**Hand-over after the customer visit: driverless low-lift pallet truck**

The customer runs its own warehouses and repairs its trucks in its own workshop. It wants a driverless truck that picks up a pallet from the floor, carries it to another spot and sets it down. Every hour off the road costs the customer, so wearing parts must be changed with ordinary tools.

**Pallets:** 800 or 1,000 × 1,200 mm, entered from the short side, with no boards across the floor. Entry is 100 mm high. The middle block is 100 to 145 mm wide, and the narrowest pallet leaves 600 mm between its outer blocks.

**Load:** 2,000 kg, centred 600 mm from the fork heel, stacked up to 1.6 m high, pallet included. The pallet must clear the floor by at least 80 mm. A full lift may take 5 s.

**Travel:** 1.5 m/s laden on level indoor concrete, with hollows up to 8 mm deep. The turning radius may be 1.8 m at most.

**Size:** within 2,000 mm long, 1,000 mm wide and 2,100 mm high, and under 500 kg. It is craned onto mezzanines.

**Duty:** an eight-hour shift of mixed work with waits. Chargers can stand along the route.

**Surroundings:** dry halls shared with people on foot, so ISO 3691-4 applies. Racks are moved often, so the customer will not lay wires or tracks in the floor. Staff must be able to take over by hand when a job goes wrong.

**Quantity and price:** about 500 a year, as a mid-priced machine. Processes and suppliers are open.

**Design reasoning**

**What the load does to the truck**

The payload weighs 19.6 kN. With the drive wheel 400 mm ahead of the heel and the load rollers 884 mm behind it (forks raised), the rollers carry 19.6 × 1,000/1,284 = 15.3 kN of it. The worst moment for the linkage is the start of the lift, when the roller arms lie flat.

**1. Carry the load between the wheels**

A counterbalanced truck loses at once. With 1,150 mm forks inside 2,000 mm, its body is 850 mm long. The payload sits about 700 mm ahead of the front axle and the counterweight about 650 mm behind, so it needs 2,000 × 700/650 ≈ 2,150 kg. I put rollers in the fork tips instead. The body then only has to hold drive, battery and lift.

**2. One steered drive wheel**

Two wheels driven at different speeds would turn the truck about a point under the body and drag the load rollers sideways. One central wheel that steers ±95° turns it about the rollers. The radius is 1.53 m raised and 1.58 m lowered.

- **Traction:** 4.8 Nm through 24:1 gives about 105 Nm at the 230 mm wheel. Rolling at 2% of 2,420 kg needs 475 N × 0.115 m = 55 Nm. Accelerating at 0.5 m/s² brings it to 194 Nm, against a peak of 260 Nm. At 3,000 rpm the truck does 1.5 m/s.
- **Steering:** turning on the spot needs about 0.6 × 6,000 N × 0.075 m/4 = 68 Nm. The motor, its 25:1 gearbox and the 108/20 gear pair give 145 Nm.
- **Braking:** the 16 Nm brake gives 384 Nm at the wheel, or 3.3 kN at the floor. That bends the two 30 mm pillars to about 185 MPa. They are 42CrMo4, which yields at about 750 MPa when hardened and tempered. The gearbox's 400 Nm leaves only 4% for gear friction and the brake's scatter, so the peak torque has to be worked out, and a weaker brake chosen if it is too high. Without power the brake would pin the truck where it stands, so it has a release lever that springs back when let go.

The traction motor stands on the carrier and does not steer, so its cables never twist.

**3. Keep the drive wheel on the floor**

Rigid casters beside the wheel would lift it out of a hollow. The drive carrier therefore slides on its pillars, 10 mm down and 3 mm up, under two 40 N/mm springs. Each caster has its own sprung arm. Laden, the chassis sinks onto the carrier's upper stop and the casters give way, so the drive wheel takes an estimated 6 kN of the 7.6 kN at that end.

**4. One cylinder, level forks**

An electric screw would also do. I choose a cylinder because a relief valve caps overloads, a check valve holds the load, and a workshop can reseal it.

- The ram lifts payload and carriage, about 21 kN. On a 63 mm piston (3,117 mm²) that is 6.7 MPa before friction. The relief valve opens at 9.5 MPa, or 29.6 kN.
- A flow of 5.6 L/min gives 30 mm/s, so 120 mm takes 4 s.
- Cylinder and power pack both stand on the chassis, so the hose does not follow the lift.
- Without power the lowering valve stays shut, so a hand screw on the power pack's right side sets the load down.

As the carriage rises, two links hold back the long arm of a cross lever. Its cranks push a rod down each fork and swing the roller arms. I set the lever lengths so that the distance between the rod's pins changes by only about 0.2 mm over the stroke. The forks stay level within about 1 mm.

**5. Rods, arms and rollers**

With the forks down, each arm carries 7.3 kN at 140 mm against a rod 30 mm from its pivot. That is 34 kN, or about 35 kN with the truck's own weight.

- **Rods:** 27 mm bar, 856 mm between pins, buckles at 74 kN.
- **Crank bushes:** 20 × 30 mm, 35,000/600 = 58 MPa, PTFE-lined.
- **Rollers:** one per fork would carry over 7.6 kN against a rating of 5.4 kN. Two on a rocker carry about 4 kN each.
- **Roller arms:** cast steel. Bridge, hubs and cheeks come as one piece, and only the cheeks and pin holes are machined.

**6. Hollow forks in a 100 mm opening**

Solid steel forks of this size would weigh 92 kg each and leave no room for rods. I bend each fork from 6 mm S355 into an inverted channel, 170 wide and 60 high. The worst bending, about 1.8 kNm near 300 mm from the heel, plus the tension from the rod's push, gives about 180 MPa.

Lowered, the top is at 85 mm. Raised, it is at 205 mm, so the pallet clears the floor by 105 mm. The pair is 580 mm wide, which leaves 10 mm a side in the narrowest pallet, so the noses taper.

At the heel, two 20 mm ribs per fork run into a box of heel plate and carriage plate. Four combined bearings guide that box in two mast channels. The ram's screw has 1 mm of side float, so the bearings take the side load and not the gland.

**7. Seeing and stopping**

The navigation lidar sits on a post with its optical ring above 1,846 mm. The highest load reaches 1,705 mm when raised. Two corner scanners, a contact edge and two stop buttons guard the body, which leads when laden. Photocells watch from the fork tips. A corded pendant gives manual control.

**8. Power and leads**

A 48 V, 46 Ah pack holds 2.2 kWh. At a shift's mean of 275 W that is 8 hours. A contact plate in the skirt takes top-ups. The carriage lead hangs in a loop over the stroke, and the tip sensors' leads run in a pipe under each fork roof.

**How each family is made at 500 a year**

- Chassis, carriage and forks: laser-cut plate, bent where needed, and sawn sections, welded and powder coated. Critical bores are reamed after welding.
- Pins, axles, pillars and the cylinder's round parts: turned. The hinge pins are hardened and tempered, then ground.
- Roller arms: investment cast.
- Cover: vacuum-formed ABS, because an injection mould this large is hard to justify.
- Bought: drive, slewing bearing, motors, casters, rollers, guide bearings, power pack, battery, and all electronics but two circuit boards of our own.

**Assembly and service**

1. Weld and coat the frames, then press in the bushes.
2. Pin lever, rods and arms together on the bench and fit them to the carriage from below.
3. Fit casters, scanners, bumper and power pack.
4. Lower the carriage into its channels, pin the links and fit the cylinder.
5. Lower the drive onto its pillars and preload the springs.
6. Add battery, computer rack, post and the ready-wired cover.
7. Bleed the lift and level the forks at the clevises.

To change the drive wheel, the workshop jacks the truck, reaches the five screws with a long key through the skirt's scanning slot and drops the wheel out below.

Load rollers are stocked as complete rockers, because their axles are pressed into the rocker plates and a single roller would need a press. With the forks raised and the truck jacked, a rocker drops out once its one pin and circlip are off.

The brake's release lever and the lowering screw lie behind the cover. It comes off once the lifting eyes and its four screws are out and its leads unplugged.

**Check against the brief**

| Target | Verdict |
|---|---|
| 2,000 kg at 600 mm | missed until the inner rib is thicker; see below |
| Pallet entry | met in size: 85 mm high, 580 mm wide, 240 mm between the forks for the middle block; steering into 10 mm a side is to be tested |
| Pallet clearance 80 mm | met: 105 mm |
| Lift in 5 s | met: 4 s |
| Loads 1.6 m high | met: lidar sees 141 mm over them |
| 1.5 m/s | met at rated motor speed |
| Hollows of 8 mm | met: 10 mm |
| Radius 1.8 m | met: 1.58 m |
| 2,000 × 1,000 × 2,100 mm | met: 1,749 × 882 × 1,898 mm |
| Under 500 kg | met by estimate: 420 kg |
| Craning onto mezzanines | two M12 lifting eyes carry 680 kg in a straight pull, against 420 kg; how the truck hangs is to be tested |
| Eight-hour shift | not shown: 8 hours at an estimated 275 W leaves no reserve; the top-ups a shift needs have to be worked out, then tested |
| No wires or tracks in the floor | lidar navigation; to be tested on site |
| Manual takeover | met while the truck has power: pendant on a 0.83 m cord; missed without it: brake and lift can be released by hand with the cover off, but the drive wheel, which won't swing round by itself, must be steerable by hand too, and how to turn it against its motor and gearbox has to be worked out |
| Wearing parts changed with ordinary tools | met for drive wheel, casters and load rollers, which are changed as complete rockers; missed for the lined bushes, which need a press: a draw bolt must replace it, which has to be tried; open for the guide bearings: their rollers come off the welded-in studs once the carriage is lifted out of its channels, which has to be tried with ordinary tools |
| ISO 3691-4 | missed: a scanner must guard travel forks first, see below; stability, stopping distances and performance levels aren't worked out yet either |
| 500 a year, mid price | processes suit; not costed |

**Weak spots**

- The inner rib's neck, cut away for the lever tube, sees an estimated 235 MPa at rated load and 340 MPa at relief pressure. S355 of that thickness yields at about 345 MPa. The rib must be thicker; a stiffer rib draws more load, so how thick has to be worked out.
- Unbroken shuttling, laden out and empty back, empties the battery in an estimated 3.5 hours.
- No scanner looks along the forks, so travel forks first is held to 0.3 m/s. That can still crush someone whom the photocells miss, so a safety scanner must cover the load's full width on that side; where the pallet won't hide its view has to be worked out.
- With the forks down, each clevis passes the lever tube by only 1.1 mm. The tolerances of welding, coating and bushes have to be added up, and the clevis made flatter if they use up the gap.

I haven't drawn these changes yet: the model below still has the thin rib, no scanner on the fork side and no steering by hand. Those three hold up its release, and so do the draw bolt and the sums still open above.

design.py (build123d, millimetres) builds the pieces and their assembly, and ends with product, the parts list, where each made piece names the folder of its shop programs. Its other words: bodies: what moves as one, the first standing still; joins: how the copies of a body hold; joints: a tree, each at 0 in the pose drawn; stops: copies that meet at the end of a range; loops: pins that close a linkage; couples: gears, screws, belts and cables; rolls: how it runs on the floor; springs: their two ends; order: each copy with the way it comes from, and how far; show: about six seconds of the product at work; along: threaded on before the wire is fixed; carries: the load of its use; yearly: how many are made in a year; spec: the ratings, loads, sizes and flows of such a product; drives: what moves each axis; tools: tool points with their payload; unit: two parts of one bought reducer or screw; harnesses: wires and cables with their ends, holds and runs, cut to length. Part 1 of 5:

FILE: design.py
"""Driverless low-lift pallet truck for 2,000 kg, forks raised. x runs across, y from the fork heel to the tips."""
import functools
import math

from build123d import *


def sin(angle):
    return math.sin(math.radians(angle))


def cos(angle):
    return math.cos(math.radians(angle))


def tan(angle):
    return math.tan(math.radians(angle))


SIDES = (-1, 1)
LEFT, RIGHT, FORE, AFT, DOWN, UP = (-1, 0, 0), (1, 0, 0), (0, -1, 0), (0, 1, 0), (0, 0, -1), (0, 0, 1)
STANDING, HANGING = (Align.CENTER, Align.CENTER, Align.MIN), (Align.CENTER, Align.CENTER, Align.MAX)
PITCH = {3: 0.5, 4: 0.7, 5: 0.8, 6: 1, 8: 1.25, 10: 1.5, 12: 1.75, 16: 2, 20: 2.5}  # ISO 261
CLEAR = {3: 3.4, 4: 4.5, 5: 5.5, 6: 6.6, 8: 9, 10: 11, 12: 13.5}  # ISO 273
CIRCLIP = {16: (15.2, 1.1, 1, 20), 20: (19, 1.3, 1.2, 23.6), 30: (28.6, 1.6, 1.5, 36)}  # DIN 471: groove, its width, ring, outside
PORT_D, PORT_PITCH, PORT_CORE, PORT_L = 13.16, 1.337, 11.8, 14  # G1/4, ISO 228
PIN_PLAY, PILOT_PLAY, PIN_HEAD, PIN_END, END_FLOAT, WELD_FLOAT, PRESS = 0.06, 0.03, 4, 4.5, 0.3, 0.5, 0.03
RELIEF_W, RELIEF = 3, 1.6  # thread reliefs, wide and deep
EDGE_BREAK = 0.3  # the outer plates' cut edges are broken before coating, and drawn square

# Chassis
BODY_BACK, SKIRT_FRONT, SKIRT_HALF, SKIRT_R, SKIRT_T = -100, -563, 405, 45, 5
BASE_Z, BASE_T, BASE_LIP, DECK_TOP, DECK_T = 88, 12, 5, 230, 8
BASE_TOP, DECK_Z = BASE_Z + BASE_T, DECK_TOP - DECK_T
SCAN_SLOT_TOP, SCAN_SLOT_Y, SCAN_SLOT_X, NOTCH_TOP, NOTCH_Y, NOTCH_X = 132, -230, 95, 175, -508, 338
WINDOW_Z, WINDOW, WINDOW_SCREWS = 192, (76, 20), (100, 36)
BAND_T, BAND_Z, BAND_TOP, BUMPER_BACK, EDGE_Z, EDGE_H, EDGE_DEPTH = 3, 55, 102, -125, 72, 32, 28
BAND_SCREWS_X, BAND_SCREWS_Y, EDGE_LEAD_X = (-320, -150, 150, 320), (-160, -480), -240
WEB_X, WEB_T, WEB_HOLE, WEB_HOLE_D, WALL_Y, WALL_T = 188, 8, (-525, 165), 50, -112, 6
GUARD_GAP, GUARD_T, GUARD_H = 10, 3, 38
KEY_NOTCH, WHEEL_WAY = (24, 30), (100, 244)  # for changing the drive wheel
MAST_Y, MAST_X, CHANNEL_W, CHANNEL_H, CHANNEL_T = -144, 170, 87, 41, 12
MAST_FRONT = MAST_Y - CHANNEL_W / 2
BEAM_Z, BEAM_T, BEAM_HALF, BLOCK_T, BLOCK_H, BEAM_SCREW_Y = 775, 25, 198, 20, 45, 24
BEAM_TOP = BEAM_Z + BEAM_T
CHEEK_X, CHEEK_T, CHEEK_FRONT, CHEEK_TOP = 32, 20, -235, 280
CASTER_X, CASTER_Y, CASTER_H, CASTER_R, CASTER_W, CASTER_TRAIL, CASTER_HOLES = 297, -380, 140, 50, 50, 35, (80, 60)
CASTER_WELL_R = CASTER_R + CASTER_TRAIL + 7
STOOL_HALF, STOOL_W, STOOL_T, STOOL_SCREWS = 48, 70, 8, (32, 48)
SWING_Y, SWING_T, SWING_HUB, SWING_PIN_D, SWING_BUSH_L, SWING_STOP_Y, SWING_STOP_L = -150, 12, (79, 30), 16, 20, -268, 65  # the casters' arms
BUMP_D, BUMP_GAP = 38, 13
CASTER_SPRING_D, CASTER_SPRING_WIRE, CASTER_SPRING_COILS, CASTER_SPRING_FREE = 56, 7, 4.5, 83  # 46 N/mm, 0.6 kN as fitted
SWING_Z, SWING_TOP = CASTER_H + SWING_T / 2, CASTER_H + SWING_T
CASTER_SPRING_L = DECK_Z - SWING_TOP
SWING_ANGLE = math.degrees(math.atan(BUMP_GAP / (SWING_Y - CASTER_Y + BUMP_D / 2)))
SCANNER_X, SCANNER_Y, SCANNER_TOP, SCANNER_SCREWS = 364, -522, 172, ((-15, -12), (15, -12))
DECK_GROMMET, LOOM_HOLE, CHARGE_HOLE, CHARGE_Y, CHARGE_Z = 26, (-262, -485), (222, -190), -222, 175
TIE_SLOT, TIE_BRIDGE, CHARGE_TIE = (11, 7), 10, (305, -205)  # a cable tie goes through two slots

# Cover
COVER_T, DRAFT, COVER_R, BEVEL_IN, COVER_BLEND, VALLEY_R, COVER_GAP = 3.4, 1, 44, 20, 10, 6, 0.3
SHOULDER_HALF, SHOULDER_FRONT, SHOULDER_TOP, SHOULDER_BEVEL = 402, -517, 735, 25
CROWN_HALF, CROWN_FRONT, CROWN_TOP, CROWN_BEVEL = 241, -562, 805, 32
VENT_Y, VENT_Z, VENT, VENT_R, VENT_DEPTH, VENT_SLOPE, VENT_FLANGE, VENT_T = -303, 432, (246, 336), 14, 12, 8, 9, 2.4
SLOTS, SLOT_PITCH, SLOT_L, SLOT_W, SLOT_ANGLE, SLOT_MIDDLE = 17, 13, 180, 5, -21, (-6, -12)
BADGE_Z, BADGE, BADGE_R, BADGE_T, BADGE_SCREWS = 517, (320, 246), 22, 3, (284, 210)
ARCH_X, ARCH_RISE, ARCH_R, ARCH_W, ARCH_LEG = 95, 43, 38.5, 11, 30
LABEL_Y, LABEL_Z, LABEL, LABEL_T, LABEL_RIVETS, RIVET_D, RIVET_HOLE = -251, 650, (128, 88), 1, (116, 76), 3, 3.2
COVER_SCREW_Y, COVER_SCREW_X, COVER_SCREW_UP, COVER_SLEEVE, COVER_SLEEVE_L, COVER_HOLE, TAB_T = -123, 256, 20, 8, 3.6, 10, 6
BUTTON_HOLE, STOPS_AT, KEY_AT = 22.3, [(s * 302, -388) for s in SIDES], (-284, -240)  # IEC 60947-5-1 panel holes
BUTTONS_AT = ((-320, -256), (-320, -326), (-284, -292))
EYE_X, EYE_Y, EYE_TURNS, SOCKET_Y = 155, -146, (60, -15), -215
LAMP_BOARD, LAMP_BOARD_RISE, LAMP_BOARD_HOLES, BOARD_T, BOARD_GAP = (290, 110), 40, (190, 0), 1.6, 12

# Carriage and forks
LIFT, FORK_TOP, FORK_H, FORK_W, FORK_L, FORK_X, FORK_T, BEND_R = 120, 205, 60, 170, 1150, 205, 6, 9
FORK_Z, FORK_ROOF, FORK_INSIDE = FORK_TOP - FORK_H, FORK_TOP - FORK_T, FORK_W / 2 - FORK_T
NOSE_L, NOSE_TAPER, NOSE_H, NOSE_T, NOSE_RISE = 65, 20, 36, 4, 150
NOSE_HALF = FORK_W / 2 - NOSE_L * tan(NOSE_TAPER)
ROLLER_WINDOW, ROD_WINDOW, ROD_WINDOW_Y, PUNCH_HOLE = (92, 146), (42, 80), 815, 7
PLATE_Y, PLATE_T, PLATE_HALF, PLATE_WAIST, PLATE_SHOULDER, PLATE_CROWN, PLATE_CROWN_HALF = -92, 6, 400, 240, 850, 918, 238
PLATE_BACK = PLATE_Y + PLATE_T
HEEL_T, HEEL_HALF, HEEL_TOP = 8, 298, 690
LID_Z = HEEL_TOP - 2 * PLATE_T
HATCH_Z, HATCH, HATCH_T, HATCH_SCREWS = 465, (150, 330), 2, (174, 300)
RIB_X, RIB_T, INNER_RIB_X, INNER_RIB_T, RIB_TOP, TONGUE_L = 237, 20, 153, 20, 420, 300
GUIDE_T, GUIDE_LOBE, GUIDE_STUD, GUIDE_ZS, HEAD_Z, HEAD_T, HEAD_SCREW_Y = 20, 35, 30, (270, 570), 640, 25, 21
GUIDE_STUD_L, GUIDE_HUB_D, GUIDE_HUB_H, GUIDE_ROLLER_D, GUIDE_ROLLER_W, GUIDE_ROLLER_GAP = 7, 42, 27.5, 62.5, 20, 6.5  # combined bearing 4.454
SIDE_ROLLER_H, SIDE_PLAY = 31, 0.5  # each side roller's eccentric sets it 30.5 to 32 over the stud's shoulder and takes up the scatter of both weldments
GUIDE_X = MAST_X - CHANNEL_T - SIDE_PLAY - SIDE_ROLLER_H - GUIDE_T
GUIDE_RIB_X, GUIDE_RIB_T, GUIDE_RIB_Z, RIB_HOLE = GUIDE_X + GUIDE_T / 2, 10, 250, (-47, 460)
PIPE_D, PIPE_T, PIPE_X, PIPE_Z, PIPE_FROM, PIPE_TO = 10, 1, FORK_X + FORK_INSIDE - 5, 185, 60, 960
HEEL_SENSOR = (-35, 168)  # faces the middle block of a pallet to EN 13698
HEEL_LEAD_X, LOOP_X, LOOP_Z, LOOP_HOLE_Z, LOOP_HOLE, HEEL_HOLE, HEEL_HOLE_X = -85, -66, 505, 612, 40, 16, PIPE_X - 4

# Lift linkage
SHAFT_Y, SHAFT_Z, AXLE_D, AXLE_BUSH_L, TUBE_D, TUBE_BORE = -46, 216, 30, 40, 50, 33
BELLY_D, BELLY_HALF, BELLY_END, LEVER_HUB, LEVER_WAY = 65, 35, 85, 43, 33  # the tube is thickest where the lever arm bends it: 73 MPa at the weld
CRANK, CRANK_ANGLE, CRANK_T, LEVER, LEVER_ANGLE, LEVER_T, LINK, LINK_ANGLE, LINK_T = 46, 12, 15, 192, 28, 25, 120, 7, 12
CRANK_W = 2 * CRANK_T
CRANK_BEVEL, CLEVIS_PLAY = 5, 2  # the clevis passes over the cranks' sunk welds, and takes two plates as rolled and coated
PIVOT_Y, PIVOT_Z, ARM, ARM_CRANK, ARM_CRANK_ANGLE, ARM_HALF, ARM_CHEEK = 800, 152, 140, 32, 106, 59.5, 15
PIVOT_D, ROD_PIN_D, ROLL_PIN_D, ROLL_PIN_X = 20, 16, 5, 66
ROLLER_D, ROLLER_W, HUB_D, TANDEM, ROCKER_T, ROLLER_STUB = 80, 70, 64, 52, 8, 17
ROD_D, ROD_THREAD, ROD_PITCH, ROD_THREAD_L, ROD_START = 27, 20, 1.5, 50, 58
CLEVIS_L, CLEVIS_BAR, CLEVIS_SLOT, CLEVIS_R, EYE_BAR, EYE_L = 85, (50, 30), (CRANK_W + CLEVIS_PLAY, 52), 8.5, (40, 27), 55
ARM_ANGLE = math.degrees(math.asin((PIVOT_Z - ROLLER_D / 2) / ARM))
ROCKER_Y = PIVOT_Y + ARM * cos(ARM_ANGLE)
CRANK_PIN = (SHAFT_Y + CRANK * sin(CRANK_ANGLE), SHAFT_Z - CRANK * cos(CRANK_ANGLE))
LEVER_PIN = (SHAFT_Y - LEVER * cos(LEVER_ANGLE), SHAFT_Z - LEVER * sin(LEVER_ANGLE))
ANCHOR = (LEVER_PIN[0] + LINK * sin(LINK_ANGLE), LEVER_PIN[1] + LINK * cos(LINK_ANGLE))
ARM_PIN = (PIVOT_Y + ARM_CRANK * cos(ARM_CRANK_ANGLE - ARM_ANGLE), PIVOT_Z + ARM_CRANK * sin(ARM_CRANK_ANGLE - ARM_ANGLE))
ROD_SPAN = math.dist(CRANK_PIN, ARM_PIN)
ROD_SLOPE = math.degrees(math.asin((ARM_PIN[1] - CRANK_PIN[1]) / ROD_SPAN))
ROD_L = round(ROD_SPAN - EYE_L - ROD_START)

# Lift cylinder
FOOT_T, FOOT_FRONT, FOOT_SCREWS, OIL_WAY, BARREL_D, BARREL_BORE, BARREL_L = 25, -49, (84, 70), (6, 25), 80, 63, 197
RAM_D, RAM_L, GLAND_THREAD, GLAND_PITCH, GLAND_THREAD_L, GLAND_L, GLAND_FLANGE, WIPER_D, WIPER_W = 50, 180, 68, 2, 22, 42, 14, 58, 5
PISTON_L, PISTON_STUD, PISTON_STUD_L, SEAL_ROOT, SEAL_LAND, SEAL_W, BREATHER_Z = 35, 20, 28, 53, 10, 8, BARREL_L - GLAND_L - 4
PISTON_PAD, PILOT_D, PILOT_L = 12, 24, 6
RAM_SLEEVE, RAM_FLOAT = (12.5, 18, HEAD_T + 1.5), 1  # the screw clamps the sleeve, and the washer clears the thickest plate as rolled
SPOT_FACE, ELBOW_REACH, ELBOW_L, ELBOW_TURN, NIPPLE_L = (22, 1), 23, 28, 13, 20
HOSE_NUT, HOSE_END_L, HOSE_BEND, HOSE_BEND_R, HOSE_NECK, FERRULE_L = 10, 35, 45, 12, 10, 28
BARREL_Z = CHEEK_TOP + FOOT_T
BARREL_TOP = BARREL_Z + BARREL_L

# Drive and steering
DRIVE_Y, WHEEL_R, WHEEL_W, WELL_R, DECK_WELL_R, COUNTER_X = -400, 115, 75, 140, 130, 65
CASE_Z, RING_Z, RING_H, CARRIER_Z, CARRIER_T, MOTOR_L = 238, 280, 25, 310, 15, 230
CARRIER_TOP = CARRIER_Z + CARRIER_T
RACE_D, RACE_PLAY, RACE_BORE, REGISTER = 200, 0.12, 150, 2.5  # H8/f7
MOTOR_SPIGOT, STEER_SPIGOT, ENCODER_SPIGOT = 80, 50, 36  # H7 seats
MODULE, RING_TEETH, PINION_TEETH, BACKLASH, STEER_ANGLE, ENCODER_ANGLE = 2.5, 108, 20, 0.15, 130, 50
PINION_BORE, PINION_KEYWAY, ENCODER_SHAFT, ENCODER_FACE, ENCODER_HUB = 16, (10.3, 5), 10, 12, 28
MESH = MODULE * (RING_TEETH + PINION_TEETH) / 2
OUTER_BOLTS, INNER_BOLTS, MOTOR_BOLTS = (115, range(45, 360, 45)), (88, range(0, 360, 60)), (60, range(45, 360, 90))
BRAKE_BOLTS, WHEEL_BOLTS, STEER_BOLTS, ENCODER_BOLTS = (58, range(90, 360, 120)), (40, range(0, 360, 72)), (43, range(0, 360, 90)), (34, range(90, 360, 120))
PILLAR_X, PILLAR_D, PILLAR_FOOT_D, PILLAR_TOP, PILLAR_THREAD_L, SLEEVE_D, SLEEVE_BORE, SLEEVE_Z, SLEEVE_L, SLEEVE_BUSH_L = 165, 30, 36, 480, 60, 45, 34, 280, 125, 25
# Empty, the springs press the drive wheel down with 1.9 kN and the casters' arms lie on their stop screws. A payload sinks the chassis
# on to the upper stop; the sprung casters give way, so the drive wheel takes 6 kN of the 7.6 kN at this end.
DROOP, BOUNCE = 10, 3
PILLAR_STUD, PILLAR_STUD_L, TOMMY_D = 16, 36, 8
SPRING_D, SPRING_WIRE, SPRING_COILS, SPRING_L, SPRING_FREE, CAP_T = 64, 8, 6, 110, 134, 6  # 40 N/mm, 0.95 kN as fitted

# Post
POST, POST_T, POST_Y, POST_BORE, POST_HOLES, GROMMET_D = 40, 3, -145, 30, (1265, 1500, 1700), 20
SHELF_Z, SHELF_T, SHELF_HALF, SHELF_BACK, SHELF_FRONT, TONGUE_FRONT = 1738, 6, 87, -118, -305, -372
SHELF_TOP = SHELF_Z + SHELF_T
LIDAR_Y, LIDAR_GAP, LIDAR_SCREWS, DRUM_D, DRUM_T, DRUM_H, DRUM_GAP, DRUM_R, DRUM_HOLE, DRUM_SCREW_X = -215, 20, (80, 60), 170, 1.5, 90, 0.5, 5, 88, 68
CAMERA_Y, CAMERA_Z, CAMERA_TILT, CAMERA_W, CAMERA_SCREW, YOKE_T, YOKE_Y, YOKE_SCREW_X = -328, 1692, 37, 124, 12, 3, -352, 35
LAMP_Y, LAMP_TOP, STEM_D = -255, 1643, 16
SCREEN_Y, SCREEN_Z, SCREEN_TILT, SCREEN, VESA, VESA_T = -255, 1348, 12, (232, 162, 36), 75, 3  # VESA 75
SCREEN_ARM = POST_Y - POST / 2 - SCREEN_Y - VESA_T / cos(SCREEN_TILT)
HOLSTER_Y, HOLSTER_Z, HOLSTER_H, HOLSTER_T, HOLSTER_SCREW, PENDANT_X, PENDANT_TILT, MAGNET = -225, 1215, 96, 2, 30, 60, 8, (40, 8)
PENDANT_HALF, PENDANT_SHOULDER, CRADLE_LIP, CRADLE_LEDGE = 44, -55, 12, (20, 36)

# Electrics
BATTERY_X, BATTERY_Y, BATTERY, TRAY_T, CLAMP_T, TIE_ROD_Y, TIE_ROD_L = 287, -367, (164, 224, 427), 3, 6, 122, 460
PUMP_X, PUMP_Z, PUMP_SCREW_X = 298, 400, 41
PANEL_X, PANEL_Z, PANEL, PANEL_T, PANEL_SCREWS = -277, 460, (186, 440), 8, (166, 420)
PANEL_Y = WALL_Y - PANEL_T
PANEL_UNITS = {"Traction drive": (305, (170, 86, 55)), "Steering drive": (392, (170, 70, 42)), "Converter": (468, (170, 60, 36))}
IO_Z, IO_BOARD, IO_HOLES, LAMP_SOCKET_Y = 590, (170, 130), (158, 118), 44
SUPPLY, CAN, KEYS, ON_OFF = ("+24V", "GND"), ("CANH", "CANL"), ("START", "PAUSE", "RESUME"), ("ON1", "ON2")
PC_FEED, SAFETY_FEED, LIFT_FEED = ("+24V_PC", "GND", *CAN), ("+24V_SAFE", "GND", *CAN), "+24V_LIFT"
STO, TIPS, STOP_CHAIN = ("STO1", "STO2"), ("TIP_L", "TIP_R"), ("STOP1_OUT", "STOP1_IN", "STOP2_OUT", "STOP2_IN")
DRIVE_CONTROL, SAFETY_LINK = (*SUPPLY, *CAN, *STO), (LIFT_FEED, "GND", *STO, *TIPS, *STOP_CHAIN)
IO_SOCKETS = {"J1": ((-50, -45), ("VIN", "GND")),
              "J2": ((-46, 46), (*ON_OFF, *[net for key in KEYS for net in ("+24V", key)], "+24V", "ARCH_L", "ARCH_R", *SUPPLY, *CAN, *STOP_CHAIN)),
              "J3": ((48, 5), (LIFT_FEED, "PUMP", LIFT_FEED, "VALVE", *SUPPLY, "LOWERED", *SUPPLY, "RAISED", *SUPPLY, *CAN, *CAN)),
              "J4": ((50, -45), (*SUPPLY, "PALLET", *SUPPLY, TIPS[0], *SUPPLY, TIPS[1])),
              "J5": ((8, -45), (*DRIVE_CONTROL, *DRIVE_CONTROL)),
              "J6": ((40, 45), (*PC_FEED, *SAFETY_FEED)),
              "J7": ((0, 45), SAFETY_LINK),
              "J8": ((-24, -45), ("+24V", "FAN", *ON_OFF))}
DECK_UNITS = {"Minus bar": (-348, -305, 66), "Plus bar": (-222, -305, 66), "Precharge relay": (-348, -435, 30), "Contactor": (-226, -428, 36)}
RACK_Z, RACK_T, RACK_HALF, RACK_FRONT, RACK_SCREW_X, RACK_SCREW_ZS = 660, 4, 185, -538, 146, (690, 720)
RACK_POST_D, RACK_POSTS = 12, [(s * 172, -529) for s in SIDES]
RACK_TOP = RACK_Z + RACK_T
RACK_UNITS = {"Computer": (0, -365, (220, 120, 62)), "Safety controller": (-85, -478, (150, 80, 55)), "Wireless client": (125, -478, (110, 70, 28)), "Speaker": (150, -365, (64, 64, 34))}
FUSE_X, FUSE_Y, FUSE_HALF, STUD_PITCH = 75, -254, 40, 22
# Tie bridges in the rack, as (place, side, the cable's direction)
RACK_TIES = {"signal left": ((-130, -217), DOWN, RIGHT), "signal right": ((78, -217), DOWN, RIGHT),
             "power left": ((-160, -232), UP, LEFT), "power right": ((-35, -232), UP, LEFT), "fuse": ((100, -220), UP, LEFT), "rack": ((-165, -300), UP, FORE)}
HOOP_X, HOOP_YS, HOOP_TOP, HOOP_D, HOOP_R = -285, (-485, -330), 615, 8, 20
FAN_X, FAN_Y, FAN_Z, FAN_T, FAN_SCREWS = -372, -262, 440, 5, (71.5, 71.5)
CAM_NOTCH, CAM_DEPTH, SWITCH_LEAD, SWITCH_GAP, SWITCH_T = (390, 540), 12, 3, 2, 4
SWITCH_X, SWITCH_Y = GUIDE_X + GUIDE_T / 2, MAST_Y - GUIDE_LOBE - SWITCH_GAP
SWITCH_ZS = (CAM_NOTCH[1] - LIFT + SWITCH_LEAD, CAM_NOTCH[0] - SWITCH_LEAD)  # lowered, raised


def grid(size, centre=(0, 0)):
    """The corners of a rectangular hole pattern."""
    return sorted({(centre[0] + i * size[0] / 2, centre[1] + j * size[1] / 2) for i in SIDES for j in SIDES})


def circle_of(bolts, centre=(0, 0)):
    """The points of a bolt circle (radius, angles)."""
    return [(centre[0] + bolts[0] * cos(a), centre[1] + bolts[0] * sin(a)) for a in bolts[1]]


def both_sides(*half):
    """A symmetric outline from the corners of its right half."""
    return [*half, *[(-c[0], *c[1:]) for c in reversed(half)]]


def feet(size):
    """The screw pattern of a flanged electronics case."""
    return grid((size[0] - 12, size[1] - 16))


def outline(*corners, mode=Mode.ADD):
    """A polygon in the open sketch; a corner is (x, y) or (x, y, radius)."""
    face = Face(Wire.make_polygon([c[:2] for c in corners]))
    for radius in {c[2] for c in corners if len(c) > 2}:
        spots = [Vector(c[:2]) for c in corners if c[2:] == (radius,)]
        face = face.fillet_2d(radius, [v for v in face.vertices() if any((Vector(v) - s).length < 1e-4 for s in spots)])
    add(face, mode=mode)


def strip(path, t, r):
    """The section of bent sheet in the open sketch: the metal lies left of the path, bent with inside radius r."""
    points = [Vector(p) for p in path]
    ways = [(b - a).normalized() for a, b in zip(points, points[1:])]
    near, far = [], []
    for point, a, b in zip(points, [ways[0], *ways], [*ways, ways[-1]]):
        across = point + Vector(-a.Y - b.Y, a.X + b.X) * (t / (1 + a.dot(b)))
        turn = a.cross(b).Z
        radii = ((r + t,), (r,)) if turn > 1e-6 else ((r,), (r + t,)) if turn < -1e-6 else ((), ())
        near.append((point.X, point.Y, *radii[0]))
        far.append((across.X, across.Y, *radii[1]))
    outline(*near, *reversed(far))


def studs(points, d, length, way=UP, mode=Mode.ADD):
    """Cylinders in the open part, from each point along a direction."""
    with Locations(*[Plane(Vector(p), z_dir=way) for p in points]):
        Cylinder(d / 2, length, align=STANDING, mode=mode)


def holes(points, d, depth, way=UP):
    studs(points, d, depth, way, Mode.SUBTRACT)


def blind_threads(points, d, depth, way, pitch=None):
    """Tapped blind holes, with the drill's run-on of three pitches and its point."""
    pitch = pitch or PITCH[d]
    core, deep = round(d - pitch, 1), depth + 3 * pitch
    holes(points, d, depth, way)
    holes(points, core, deep, way)
    with Locations(*[Plane(Vector(p), z_dir=way).offset(deep) for p in points]):
        Cone(core / 2, 0, 0.3 * core, align=STANDING, mode=Mode.SUBTRACT)


def countersinks(points, d, way):
    """Seats for ISO 10642 heads."""
    with Locations(*[Plane(Vector(p), z_dir=way) for p in points]):
        Cone(1.12 * d, d / 2, 0.62 * d, align=STANDING, mode=Mode.SUBTRACT)


def block(xs, ys, zs, mode=Mode.ADD):
    """A box in the open part, between two values on each axis."""
    with Locations((sum(xs) / 2, sum(ys) / 2, sum(zs) / 2)):
        Box(abs(xs[1] - xs[0]), abs(ys[1] - ys[0]), abs(zs[1] - zs[0]), mode=mode)


def lobes(*circles):
    """The outline of a lever in the open sketch: circles (x, y, radius), anticlockwise, joined by tangents."""
    pairs = list(zip(circles, [*circles[1:], circles[0]]))
    normals = [math.degrees(math.atan2(b[1] - a[1], b[0] - a[0]) - math.acos((a[2] - b[2]) / math.dist(a[:2], b[:2]))) for a, b in pairs]
    rim = lambda c, angle: (c[0] + c[2] * cos(angle), c[1] + c[2] * sin(angle))
    edges = []
    for (a, b), now, then in zip(pairs, normals, [*normals[1:], normals[0]]):
        edges += [Edge.make_line(rim(a, now), rim(b, now)), Edge.make_three_point_arc(rim(b, now), rim(b, now + (then - now) % 360 / 2), rim(b, then))]
    add(Face(Wire(edges)))


def gear(teeth):
    """Involute spur teeth of 20 degrees in the open sketch, with a tooth on +x."""
    pitch = MODULE * teeth / 2
    base, root, tip = pitch * cos(20), pitch - 1.25 * MODULE, pitch + MODULE
    involute = lambda r: math.degrees(math.tan(a := math.acos(min(base / r, 1))) - a)
    half = lambda r: 90 / teeth - math.degrees(BACKLASH / 2 / pitch) + involute(pitch) - involute(r)
    at = lambda r, k, side: (r * cos(360 * k / teeth + side * half(r)), r * sin(360 * k / teeth + side * half(r)))
    foot, edges = max(base, root), []
    for k in range(teeth):
        for side in SIDES:
            edges.append(Edge.make_three_point_arc(at(foot, k, side), at(pitch, k, side), at(tip, k, side)))
            if foot > root:
                edges.append(Edge.make_line(at(root, k, side), at(foot, k, side)))
        edges += [Edge.make_line(at(tip, k, -1), at(tip, k, 1)), Edge.make_line(at(root, k, 1), at(root, k + 1, -1))]
    add(Face(Wire(edges)))


def arch(width):
    """One lit arch of the badge in the open sketch."""
    outer, inner, foot = ARCH_R + width / 2, ARCH_R - width / 2, -ARCH_LEG - (width - ARCH_W) / 2
    edges = [Edge.make_three_point_arc((-r, 0), (0, r), (r, 0)) for r in (outer, inner)]
    for s in SIDES:
        edges += Wire.make_polygon([(s * outer, 0), (s * outer, foot), (s * inner, foot), (s * inner, 0)], close=False).edges()
    face = Face(Wire(edges))
    add(face.fillet_2d(4, face.vertices().group_by(Axis.Y)[0]))


def tie_slots(at, along, depth):
    """The two slots of a tie bridge in the open part."""
    for _, y in grid((0, TIE_BRIDGE + TIE_SLOT[1])):
        with BuildSketch(mode=Mode.PRIVATE) as slot:
            SlotOverall(*TIE_SLOT)
        extrude(Plane(at, along, UP) * Pos(0, y) * slot.sketch, amount=depth, mode=Mode.SUBTRACT)


def on(point, way):
    """The place of a round piece whose z axis points along way."""
    return Plane(Vector(point), z_dir=way).location


def spot(place, x=0, y=0, z=0):
    return tuple((place * Pos(x, y, z)).position)


def heading(place, x=0, y=0, z=1):
    return tuple((place * Pos(x, y, z)).position - place.position)


# Faces and frames that carry other pieces
CROWN_FACE = Pos(0, CROWN_FRONT, DECK_TOP) * Rot(90 - DRAFT, 0, 0)
SHOULDER_FACE = Pos(0, SHOULDER_FRONT, DECK_TOP) * Rot(90 - DRAFT, 0, 0)
SIDE_FACE = {s: Pos(s * SHOULDER_HALF, 0, DECK_TOP) * Rot(0, 0, s * 90) * Rot(90 - DRAFT, 0, 0) for s in SIDES}
LABEL_AT = SIDE_FACE[-1] * Pos(-LABEL_Y, LABEL_Z - DECK_TOP)
BADGE_AT = CROWN_FACE * Pos(0, BADGE_Z - DECK_TOP)
ARCHES = [(s * ARCH_X, ARCH_RISE) for s in SIDES]
LAMP_BOARD_SCREWS = grid(LAMP_BOARD_HOLES) + grid((0, 80))
LAMP_BOARD_AT = BADGE_AT * Pos(0, LAMP_BOARD_RISE, -COVER_T - BOARD_GAP - BOARD_T)
COVER_SCREWS = [SIDE_FACE[s] * Pos(s * COVER_SCREW_Y, COVER_SCREW_UP) for s in SIDES] + [SHOULDER_FACE * Pos(s * COVER_SCREW_X, COVER_SCREW_UP) for s in SIDES]
BAND_SCREWS = [on((x, SKIRT_FRONT - BASE_LIP, BASE_Z + BASE_T / 2), FORE) for x in BAND_SCREWS_X]
BAND_SCREWS += [on((s * (SKIRT_HALF + BASE_LIP), y, BASE_Z + BASE_T / 2), (s, 0, 0)) for s in SIDES for y in BAND_SCREWS_Y]
BEAM_SCREWS = grid((2 * MAST_X + BLOCK_T, 2 * BEAM_SCREW_Y))
HEAD_SCREWS = grid((2 * GUIDE_X + GUIDE_T, 2 * HEAD_SCREW_Y))
DECK_SCREWS = [(x, y + s * half) for x, y, half in DECK_UNITS.values() for s in SIDES]
RACK_SCREWS = [(x + dx, y + dy) for x, y, size in RACK_UNITS.values() for dx, dy in feet(size)] + grid((2 * FUSE_HALF, 0), (FUSE_X, FUSE_Y))
UNIT_SCREWS = [(dx, z - PANEL_Z + dz) for z, size in PANEL_UNITS.values() for dx, dz in feet(size)]
IO_SCREWS = grid(IO_HOLES) + grid((0, IO_HOLES[1]))
DRIVE_AT = Pos(0, DRIVE_Y, 0)
STEER_XY, ENCODER_XY = circle_of((MESH, (STEER_ANGLE, ENCODER_ANGLE)))
CARRIER_BORES = (((0, 0), MOTOR_SPIGOT), (STEER_XY, STEER_SPIGOT), (ENCODER_XY, ENCODER_SPIGOT))
PANEL_AT = Pos(PANEL_X, PANEL_Y, PANEL_Z) * Rot(90, 0, 0)
IO_AT = PANEL_AT * Pos(0, IO_Z - PANEL_Z, BOARD_GAP)
SCREEN_AT = Pos(0, SCREEN_Y, SCREEN_Z) * Rot(90 - SCREEN_TILT, 0, 0)
CAMERA_AT = Pos(0, CAMERA_Y, CAMERA_Z) * Rot(90 + CAMERA_TILT, 0, 0)
PENDANT_AT = Pos(PENDANT_X, HOLSTER_Y, HOLSTER_Z) * Rot(90, 0, -PENDANT_TILT)
ELBOW_AT = Pos(0, MAST_Y + FOOT_FRONT + SPOT_FACE[1], CHEEK_TOP + FOOT_T / 2) * Rot(0, -ELBOW_TURN, 0)
HOSE_END_AT = ELBOW_AT * on((ELBOW_L, -ELBOW_REACH, 0), RIGHT)
NIPPLE_AT = Plane((PUMP_X - 55, PANEL_Y - 95, PUMP_Z), DOWN, LEFT).location
HOSE_BEND_AT = NIPPLE_AT * Pos(0, 0, NIPPLE_L)
PAST_THE_BEND = Pos(HOSE_BEND_R, 0, HOSE_NECK) * Rot(0, HOSE_BEND, 0) * Pos(-HOSE_BEND_R, 0, 0)
ROD_AT = {s: Pos(s * FORK_X, *CRANK_PIN) * Rot(ROD_SLOPE, 0, 0) for s in SIDES}
ROLLERS = [on((s * FORK_X, ROCKER_Y + k * TANDEM, ROLLER_D / 2), RIGHT) for s in SIDES for k in SIDES]
GUIDES = [on((s * (GUIDE_X + GUIDE_T), MAST_Y, z), (s, 0, 0)) for s in SIDES for z in GUIDE_ZS]


# Chassis
def make_base_plate():
    half, front = SKIRT_HALF + BASE_LIP, SKIRT_FRONT - BASE_LIP
    with BuildPart() as p:
        with BuildSketch():
            outline(*both_sides((half, front, SKIRT_R + BASE_LIP), (half, BODY_BACK)))
            with Locations((0, DRIVE_Y)):
                Circle(WELL_R, mode=Mode.SUBTRACT)
                RectangleRounded(*WHEEL_WAY, 12, align=(Align.MAX, Align.CENTER), mode=Mode.SUBTRACT)  # the wheel comes off its hub and drops out here
            with Locations((0, BODY_BACK)):
                RectangleRounded(2 * CHEEK_X - 14, 2 * (BODY_BACK - CHEEK_FRONT - 10), 8, mode=Mode.SUBTRACT)  # way of the lever
            with Locations(*grid((2 * CASTER_X, 0), (0, CASTER_Y))):
                Circle(CASTER_WELL_R, mode=Mode.SUBTRACT)
            with Locations((EDGE_LEAD_X, SCANNER_Y)):
                Circle(DECK_GROMMET / 2, mode=Mode.SUBTRACT)
        extrude(amount=BASE_T)
        holes(grid((2 * PILLAR_X, 0), (0, DRIVE_Y)), PILLAR_STUD + 0.5, BASE_T)
        holes([at for s in SIDES for at in grid(STOOL_SCREWS, (s * CASTER_X, SWING_Y))], CLEAR[8], BASE_T)
        holes(grid((2 * CASTER_X, 0), (0, SWING_STOP_Y)), 10, BASE_T)
        for place in BAND_SCREWS:
            blind_threads([place.position - Vector(0, 0, BASE_Z)], 6, 12, heading(place, z=-1))
    return p.part


def make_skirt():
    with BuildPart() as p:
        with BuildSketch():
            strip([(-SKIRT_HALF, BODY_BACK), (-SKIRT_HALF, SKIRT_FRONT), (SKIRT_HALF, SKIRT_FRONT), (SKIRT_HALF, BODY_BACK)], SKIRT_T, SKIRT_R - SKIRT_T)
        extrude(amount=DECK_Z - BASE_TOP)
        for s in SIDES:
            block((s * SCAN_SLOT_X, s * SKIRT_HALF), (SKIRT_FRONT, SCAN_SLOT_Y), (0, SCAN_SLOT_TOP - BASE_TOP), Mode.SUBTRACT)
            block((s * NOTCH_X, s * SKIRT_HALF), (SKIRT_FRONT, NOTCH_Y), (0, NOTCH_TOP - BASE_TOP), Mode.SUBTRACT)
        with BuildSketch(Plane((0, SKIRT_FRONT, WINDOW_Z - BASE_TOP), RIGHT, FORE)):
            RectangleRounded(*WINDOW, 6)
            with Locations(*grid(WINDOW_SCREWS)):
                Circle(CLEAR[4] / 2)
        extrude(amount=-SKIRT_T, mode=Mode.SUBTRACT)
        holes([(SKIRT_HALF, CHARGE_Y, CHARGE_Z - BASE_TOP)], 30, SKIRT_T, LEFT)  # charging plate
        holes([(SKIRT_HALF, CHARGE_Y + s * 65, CHARGE_Z - BASE_TOP) for s in SIDES], 5, SKIRT_T, LEFT)
    return p.part


def make_deck():
    with BuildPart() as p:
        with BuildSketch():
            outline(*both_sides((SKIRT_HALF, SKIRT_FRONT, SKIRT_R), (SKIRT_HALF, BODY_BACK), (MAST_X, BODY_BACK), (MAST_X, MAST_FRONT),
                                (CHEEK_X + CHEEK_T, MAST_FRONT), (CHEEK_X + CHEEK_T, CHEEK_FRONT - 3, 3)))
            with Locations((0, DRIVE_Y)):
                Circle(DECK_WELL_R, mode=Mode.SUBTRACT)
        extrude(amount=DECK_T)
        holes(grid((2 * PILLAR_X, 0), (0, DRIVE_Y)), PILLAR_FOOT_D + 0.4, DECK_T)
        holes([LOOM_HOLE, CHARGE_HOLE], DECK_GROMMET, DECK_T)
        holes([(s * SCANNER_X + dx, SCANNER_Y + dy) for s in SIDES for dx, dy in SCANNER_SCREWS], CLEAR[5], DECK_T)
        holes(grid((0, 2 * TIE_ROD_Y), (BATTERY_X, BATTERY_Y)), 8, DECK_T)
        holes(DECK_SCREWS, 4, DECK_T)
        tie_slots(CHARGE_TIE, LEFT, DECK_T)
    return p.part


def make_chassis_web():
    with BuildPart() as p:
        with BuildSketch(Plane.YZ):
            outline((SKIRT_FRONT + SKIRT_T, 0), (BODY_BACK, 0), (BODY_BACK, DECK_Z - BASE_TOP), (SKIRT_FRONT + SKIRT_T, DECK_Z - BASE_TOP))
            with Locations((WEB_HOLE[0], WEB_HOLE[1] - BASE_TOP)):
                Circle(WEB_HOLE_D / 2, mode=Mode.SUBTRACT)
            with Locations((DRIVE_Y - WHEEL_BOLTS[0], 0)):  # a long key reaches the wheel's screws through the scanning slot and this notch
                RectangleRounded(KEY_NOTCH[0], 2 * KEY_NOTCH[1], 10, mode=Mode.SUBTRACT)
        extrude(amount=WEB_T / 2, both=True)
    return p.part


def make_cross_web():
    with BuildPart() as p:
        Box(WEB_X - CHEEK_X - CHEEK_T, WEB_T, DECK_Z - BASE_TOP, align=STANDING)
        chamfer(p.edges().filter_by(Axis.Y), 8)  # clear of the corner welds
    return p.part


def make_wheel_guard():  # keeps fingers in the scanning slots from the drive wheel
    with BuildPart() as p:
        Box(2 * WEB_X, GUARD_T, GUARD_H, align=STANDING)
    return p.part


def make_rack_post():
    with BuildPart() as p:
        Cylinder(RACK_POST_D / 2, RACK_Z - DECK_TOP, align=HANGING)
        blind_threads([(0, 0)], 6, 12, DOWN)
    return p.part


def make_guide_channel():
    with BuildPart() as p:
        with BuildSketch():
            Rectangle(CHANNEL_H, CHANNEL_W, align=(Align.MIN, Align.CENTER))
            with Locations((CHANNEL_T, 0)):
                Rectangle(CHANNEL_H, CHANNEL_W - 2 * CHANNEL_T, align=(Align.MIN, Align.CENTER), mode=Mode.SUBTRACT)
        extrude(amount=BEAM_Z - BASE_TOP)
        holes([(MAST_X - RACK_SCREW_X, -CHANNEL_W / 2, z - BASE_TOP) for z in RACK_SCREW_ZS], 6, CHANNEL_W, AFT)
    return p.part


def make_beam_block():
    with BuildPart() as p:
        Box(BLOCK_T, CHANNEL_W - 4, BLOCK_H, align=HANGING)
        blind_threads(grid((0, 2 * BEAM_SCREW_Y)), 10, 24, DOWN)
    return p.part


def make_rear_wall():
    foot, high = SHOULDER_HALF - MAST_X - 7, SHOULDER_TOP - DECK_TOP - 8
    with BuildPart() as p:
        with BuildSketch(Plane.XZ):
            outline((0, 0), (foot, 0), (foot - 9, high - SHOULDER_BEVEL), (foot - 9 - BEVEL_IN, high), (0, high))
            with Locations(*grid(PANEL_SCREWS, (-PANEL_X - MAST_X, PANEL_Z - DECK_TOP))):
                Circle(3, mode=Mode.SUBTRACT)
        extrude(amount=WALL_T / 2, both=True)
    return p.part


def make_pedestal_cheek():
    high = CHEEK_TOP - BASE_TOP
    with BuildPart() as p:
        with BuildSketch(Plane.YZ):
            outline((CHEEK_FRONT, 0), (BODY_BACK, 0), (BODY_BACK, high), (CHEEK_FRONT, high, 30))
            with Locations((ANCHOR[0], ANCHOR[1] - BASE_TOP)):
                Circle(PIVOT_D / 2, mode=Mode.SUBTRACT)
        extrude(amount=CHEEK_T / 2, both=True)
        blind_threads([(0, MAST_Y + s * FOOT_SCREWS[1] / 2, high) for s in SIDES], 8, 18, DOWN)
    return p.part


def make_caster_stool():
    pin = SWING_Z - BASE_TOP
    with BuildPart() as p:
        with BuildSketch(Plane.XZ):
            strip([(-STOOL_HALF, pin + 18), (-STOOL_HALF, 0), (STOOL_HALF, 0), (STOOL_HALF, pin + 18)], STOOL_T, 10)
        extrude(amount=STOOL_W / 2, both=True)
        holes(grid(STOOL_SCREWS), 8, STOOL_T)
        holes([(-STOOL_HALF, 0, pin)], SWING_PIN_D, 2 * STOOL_HALF, RIGHT)
    return p.part


def make_caster_arm():
    hub = SWING_Y - CASTER_Y - SWING_HUB[1] / 2
    with BuildPart() as p:
        with BuildSketch():
            outline(*both_sides((54, -44, 10), (54, 44, 10), (SWING_HUB[0] / 2 - 5, hub)))
        extrude(amount=SWING_T)
        holes(grid(CASTER_HOLES), 8, SWING_T)
    return p.part


def make_caster_hub():
    long, side = SWING_HUB
    with BuildPart() as p:
        Box(long, side, side)
        holes([(-long / 2, 0)], SWING_PIN_D + 2, long, RIGHT)
    return p.part


def make_bump_post():  # guides the caster's spring and ends its travel
    with BuildPart() as p:
        Cylinder(BUMP_D / 2, CASTER_SPRING_L - BUMP_GAP, align=HANGING)
    return p.part


def make_caster_spring():
    with BuildPart() as p:
        Cylinder(CASTER_SPRING_D / 2, CASTER_SPRING_L, align=STANDING)
        Hole(CASTER_SPRING_D / 2 - CASTER_SPRING_WIRE)
    return p.part


def make_cover_tab():
    with BuildPart() as p:
        with BuildSketch():
            outline(*both_sides((10, 0.15 - COVER_SCREW_UP), (10, 12, 6)))
            Circle(3, mode=Mode.SUBTRACT)
        extrude(amount=TAB_T)
    return p.part


def make_bumper_band():
    half, front = SKIRT_HALF + BASE_LIP + BAND_T, SKIRT_FRONT - BASE_LIP - BAND_T
    with BuildPart() as p:
        with BuildSketch():
            strip([(-half, BUMPER_BACK), (-half, front), (half, front), (half, BUMPER_BACK)], BAND_T, SKIRT_R + BASE_LIP)
        extrude(amount=BAND_TOP - BAND_Z)
        for place in BAND_SCREWS:
            holes([place.position - Vector(0, 0, BAND_Z)], CLEAR[6], BAND_T, heading(place))
        holes([(EDGE_LEAD_X, front, EDGE_Z - BAND_Z)], 20, BAND_T, AFT)
    return p.part


def make_loom_hoop():
    span, high = HOOP_YS[1] - HOOP_YS[0], HOOP_TOP - DECK_TOP
    with BuildPart() as p:
        with BuildLine(Plane.YZ):
            FilletPolyline((0, 0), (0, high), (span, high), (span, 0), radius=HOOP_R)
        with BuildSketch():
            Circle(HOOP_D / 2)
        sweep()
    return p.part


def make_fan_bracket():
    with BuildPart() as p:
        with BuildSketch(Plane.YZ):
            outline((-45, -45, 6), (WALL_Y - FAN_Y, -45), (WALL_Y - FAN_Y, 45), (-45, 45, 6))
            Circle(38, mode=Mode.SUBTRACT)
            with Locations(*grid(FAN_SCREWS)):
                Circle(2, mode=Mode.SUBTRACT)
        extrude(amount=-FAN_T)
    return p.part


def make_switch_bracket():
    with BuildPart() as p:
        with BuildSketch(Plane.XZ):
            outline((-16, SWITCH_ZS[1] - 18, 5), (40, SWITCH_ZS[1] - 18), (40, LOOP_Z + 24), (-16, LOOP_Z + 24, 5))
            with Locations(*[(0, z) for z in SWITCH_ZS]):
                Circle(6, mode=Mode.SUBTRACT)
        extrude(amount=SWITCH_T)
    return p.part


def make_cable_bracket():
    with BuildPart() as p:
        with BuildSketch(Plane.XZ):
            outline((-MAST_X - LOOP_X + 12, -14), (14, -14, 5), (14, 14, 5), (-MAST_X - LOOP_X + 12, 14))
        extrude(amount=SWITCH_T)
    return p.part


# Cover
def hump(half, front, top, bevel, wall, past):
    """One of the cover's two bodies: drafted sides, round upright corners and a blended bevel round the top."""
    lean = lambda z: (z - DECK_TOP) * tan(DRAFT)
    rows = [(DECK_TOP - past, lean(DECK_TOP - past) + wall), (top - bevel - 0.35 * wall, lean(top - bevel) + wall), (top - wall, lean(top - bevel) + BEVEL_IN + 0.5 * wall)]
    with BuildPart() as p:
        for z, inset in rows:
            with BuildSketch(Plane.XY.offset(z)):
                RectangleRounded(2 * (half - inset), 2 * (-front - inset), COVER_R - inset)
        loft(ruled=True)
        fillet(p.edges().filter_by(lambda e: e.bounding_box().size.Z < 0.01 and e.center().Z > DECK_TOP + 1), COVER_BLEND - wall)
        split(bisect_by=Plane.XZ.offset(-BODY_BACK - past))
    return p.part


@functools.cache
def cover_body(wall=0.0, past=0.0):
    humps = [hump(SHOULDER_HALF, SHOULDER_FRONT, SHOULDER_TOP, SHOULDER_BEVEL, wall, past), hump(CROWN_HALF, CROWN_FRONT, CROWN_TOP, CROWN_BEVEL, wall, past)]
    with BuildPart() as p:
        add(humps)
        valleys = p.edges().filter_by(lambda e: e.center().Z > DECK_TOP + 1 and all(body.distance_to(e @ 0.5) < 0.001 for body in humps))
        fillet(valleys, VALLEY_R + wall)
    return p.part


def cover_top_openings():
    with BuildSketch() as s:
        with Locations(*STOPS_AT, KEY_AT, *BUTTONS_AT, (0, SOCKET_Y)):
            Circle(BUTTON_HOLE / 2)
        with Locations(*grid((2 * EYE_X, 0), (0, EYE_Y))):
            Circle(17)
        with Locations((0, POST_Y + POST / 2)):
            RectangleRounded(POST + 12, 2 * POST + 12, 6)
    return s.sketch


def cover_arch_openings():
    with BuildSketch() as s:
        with Locations(*ARCHES):
            arch(ARCH_W + 3)
    return s.sketch


def make_cover():
    inward = heading(CROWN_FACE, z=-1)
    board_screws = [spot(BADGE_AT, x, LAMP_BOARD_RISE + y) for x, y in LAMP_BOARD_SCREWS]
    with BuildPart() as p:
        add(cover_body())
        add(cover_body(COVER_T, 20), mode=Mode.SUBTRACT)
        split(bisect_by=Plane.XY.offset(DECK_TOP + COVER_GAP))
        extrude(Plane.XY.offset(CROWN_TOP) * cover_top_openings(), amount=SHOULDER_TOP - CROWN_TOP - 2 * COVER_T, mode=Mode.SUBTRACT)
        extrude(Plane(BADGE_AT.position, RIGHT, FORE) * cover_arch_openings(), amount=2 * COVER_T, both=True, mode=Mode.SUBTRACT)
        with BuildSketch(*[Plane(spot(SIDE_FACE[s], s * VENT_Y, VENT_Z - DECK_TOP), AFT, RIGHT) for s in SIDES]):
            RectangleRounded(*VENT, VENT_R)
        extrude(amount=3 * COVER_T, both=True, mode=Mode.SUBTRACT)
        holes([spot(BADGE_AT, x, y, 1) for x, y in grid(BADGE_SCREWS)], CLEAR[4], 2 * COVER_T, inward)
        holes(board_screws, CLEAR[3], 2 * COVER_T, inward)
        countersinks(board_screws, 3, inward)  # under the badge
        holes([spot(LABEL_AT, x, y, 1) for x, y in grid(LABEL_RIVETS)], RIVET_HOLE, 2 * COVER_T, heading(LABEL_AT, z=-1))
        for place in COVER_SCREWS:
            holes([spot(place, z=1)], COVER_HOLE, 2 * COVER_T, heading(place, z=-1))
    return p.part


def vent_recess(wall=0.0):
    """The room in the vent panel's recess, or with a wall the recess as seen from behind."""
    with BuildPart() as p:
        for z, inset in ((-wall, -0.55 * wall), (-VENT_DEPTH - wall, VENT_SLOPE - 0.55 * wall)):
            with BuildSketch(Plane.XY.offset(z)):
                RectangleRounded(VENT[0] - 2 * inset, VENT[1] - 2 * inset, VENT_R - inset)
        loft(ruled=True)
        fillet(p.edges().group_by(Axis.Z)[0], 3 + wall)
    return p.part


def vent_slot_middles():
    return [(SLOT_MIDDLE[0], SLOT_MIDDLE[1] + (k - (SLOTS - 1) / 2) * SLOT_PITCH) for k in range(SLOTS)]

def make_vent_panel():
    with BuildPart() as p:
        Box(VENT[0] + 2 * VENT_FLANGE, VENT[1] + 2 * VENT_FLANGE, VENT_T, align=HANGING)
        add(vent_recess(VENT_T))
        add(vent_recess(), mode=Mode.SUBTRACT)
        with BuildSketch():
            with Locations(*vent_slot_middles()):
                SlotOverall(SLOT_L, SLOT_W, rotation=SLOT_ANGLE)
        extrude(amount=-2 * VENT_DEPTH, mode=Mode.SUBTRACT)
    return p.part


def make_badge():
    with BuildPart() as p:
        with BuildSketch():
            RectangleRounded(*BADGE, BADGE_R)
        extrude(amount=BADGE_T)
        with BuildSketch():
            with Locations(*ARCHES):
                arch(ARCH_W)
        extrude(amount=BADGE_T, mode=Mode.SUBTRACT)
        holes(grid(BADGE_SCREWS), CLEAR[4], BADGE_T)
    return p.part


def make_arch_lens():
    with BuildPart() as p:
        with BuildSketch():
            arch(ARCH_W - 0.2)
        extrude(amount=BADGE_T)
    return p.part


def make_rating_plate():
    with BuildPart() as p:
        with BuildSketch():
            RectangleRounded(*LABEL, 4)
        extrude(amount=LABEL_T)
        holes(grid(LABEL_RIVETS), RIVET_HOLE, LABEL_T)
    return p.part


def make_lamp_board():
    with BuildPart() as p:
        Box(*LAMP_BOARD, BOARD_T, align=STANDING)
        holes(LAMP_BOARD_SCREWS, 3.2, BOARD_T)
    return p.part


# Carriage
def make_fork():
    half, flat, end, pivot = FORK_W / 2, FORK_W / 2 - FORK_T - BEND_R, FORK_L - NOSE_L, PIVOT_Z - FORK_TOP
    with BuildPart() as p:
        with BuildSketch(Plane.XZ):
            strip([(half, -2 * FORK_H), (half, 0), (-half, 0), (-half, -2 * FORK_H)], FORK_T, BEND_R)
        extrude(amount=-end)
        with BuildSketch(Plane.YZ):  # the walls dip round the arm's pivot and rise toward the tip
            outline((0, 0), (0, -FORK_H), (PIVOT_Y - 70, -FORK_H, 40), (PIVOT_Y - 22, pivot - 20, 25), (PIVOT_Y + 22, pivot - 20, 25),
                    (PIVOT_Y + 70, -FORK_H, 40), (end - NOSE_RISE, -FORK_H, 40), (end, -FORK_T - NOSE_H), (end, 0))
        extrude(amount=half, both=True, mode=Mode.INTERSECT)
        with BuildSketch():  # past the bends' reliefs the roof follows the nose
            outline(*both_sides((flat, end), (flat, end + FORK_T), (half - FORK_T * tan(NOSE_TAPER), end + FORK_T), (NOSE_HALF, FORK_L, 10)))
        extrude(amount=-FORK_T)
        with BuildSketch():
            with Locations((0, PIVOT_Y + ARM)):
                RectangleRounded(*ROLLER_WINDOW, 8)
            with Locations((0, ROD_WINDOW_Y)):
                RectangleRounded(*ROD_WINDOW, 8)
        extrude(amount=-FORK_T, mode=Mode.SUBTRACT)
        holes([(-half, PIVOT_Y, pivot)], PIVOT_D, FORK_W, RIGHT)
        holes([(ROLL_PIN_X, PIVOT_Y)], PUNCH_HOLE, FORK_T, DOWN)  # for the punch that drives the spring pin out
    return p.part


def make_fork_nose():
    """Its flanks run out flush with the fork's walls and lead them past a pallet's blocks."""
    reach = NOSE_L - NOSE_T * sin(NOSE_TAPER)
    with BuildPart() as p:
        with BuildSketch():
            strip(both_sides((NOSE_HALF + reach * tan(NOSE_TAPER), -reach), (NOSE_HALF, 0)), NOSE_T, 6)
        extrude(amount=NOSE_H / 2, both=True)
        holes([(0, 0, 0)], 18, NOSE_T, FORE)
    return p.part


def make_pivot_boss():
    with BuildPart() as p:
        Cylinder(17, FORK_INSIDE - ARM_HALF - 0.5, align=STANDING)
        chamfer(p.edges().filter_by(GeomType.CIRCLE), 0.5)
        Hole(PIVOT_D / 2)
        holes([(-17, 0, FORK_INSIDE - ROLL_PIN_X)], ROLL_PIN_D, 34, RIGHT)
    return p.part


def make_cable_pipe():
    with BuildPart() as p:
        Cylinder(PIPE_D / 2, PIPE_TO - PIPE_FROM, align=STANDING)
        Hole(PIPE_D / 2 - PIPE_T)
    return p.part


def make_carriage_plate():
    flat, bend_end, bevel = PLATE_HALF - PLATE_T - BEND_R, PLATE_T + BEND_R, 26
    with BuildPart() as p:
        with BuildSketch(Plane.XY.offset(PLATE_WAIST)):
            strip([(-PLATE_HALF, -PLATE_Y), (-PLATE_HALF, 0), (PLATE_HALF, 0), (PLATE_HALF, -PLATE_Y)], PLATE_T, BEND_R)
        extrude(amount=PLATE_SHOULDER - bevel - PLATE_WAIST)
        with BuildSketch(Plane.YZ):  # the side flanges slope up to the shoulders
            outline((bend_end, PLATE_SHOULDER - bevel), (-PLATE_Y, HEEL_TOP), (-PLATE_Y, PLATE_SHOULDER - bevel))
        extrude(amount=PLATE_HALF, both=True, mode=Mode.SUBTRACT)
        with BuildSketch(Plane.XZ):
            outline(*both_sides((HEEL_HALF, FORK_Z, 6), (HEEL_HALF, PLATE_WAIST, 10), (flat, PLATE_WAIST),
                                (flat, PLATE_SHOULDER - bevel), (flat - 18, PLATE_SHOULDER, 16), (PLATE_CROWN_HALF, PLATE_SHOULDER, 6),
                                (PLATE_CROWN_HALF, PLATE_CROWN - bevel, 16), (PLATE_CROWN_HALF - bevel, PLATE_CROWN, 16)))
        extrude(amount=-PLATE_T)
        with BuildSketch(Plane.XZ):  # way of the lever arm
            with Locations((0, FORK_Z)):
                RectangleRounded(LEVER_WAY, 2 * (SHAFT_Z + 52 - FORK_Z), 6)
        extrude(amount=-PLATE_T, mode=Mode.SUBTRACT)
        holes([(LOOP_X, 0, LOOP_HOLE_Z)], LOOP_HOLE, PLATE_T, AFT)
    return p.part
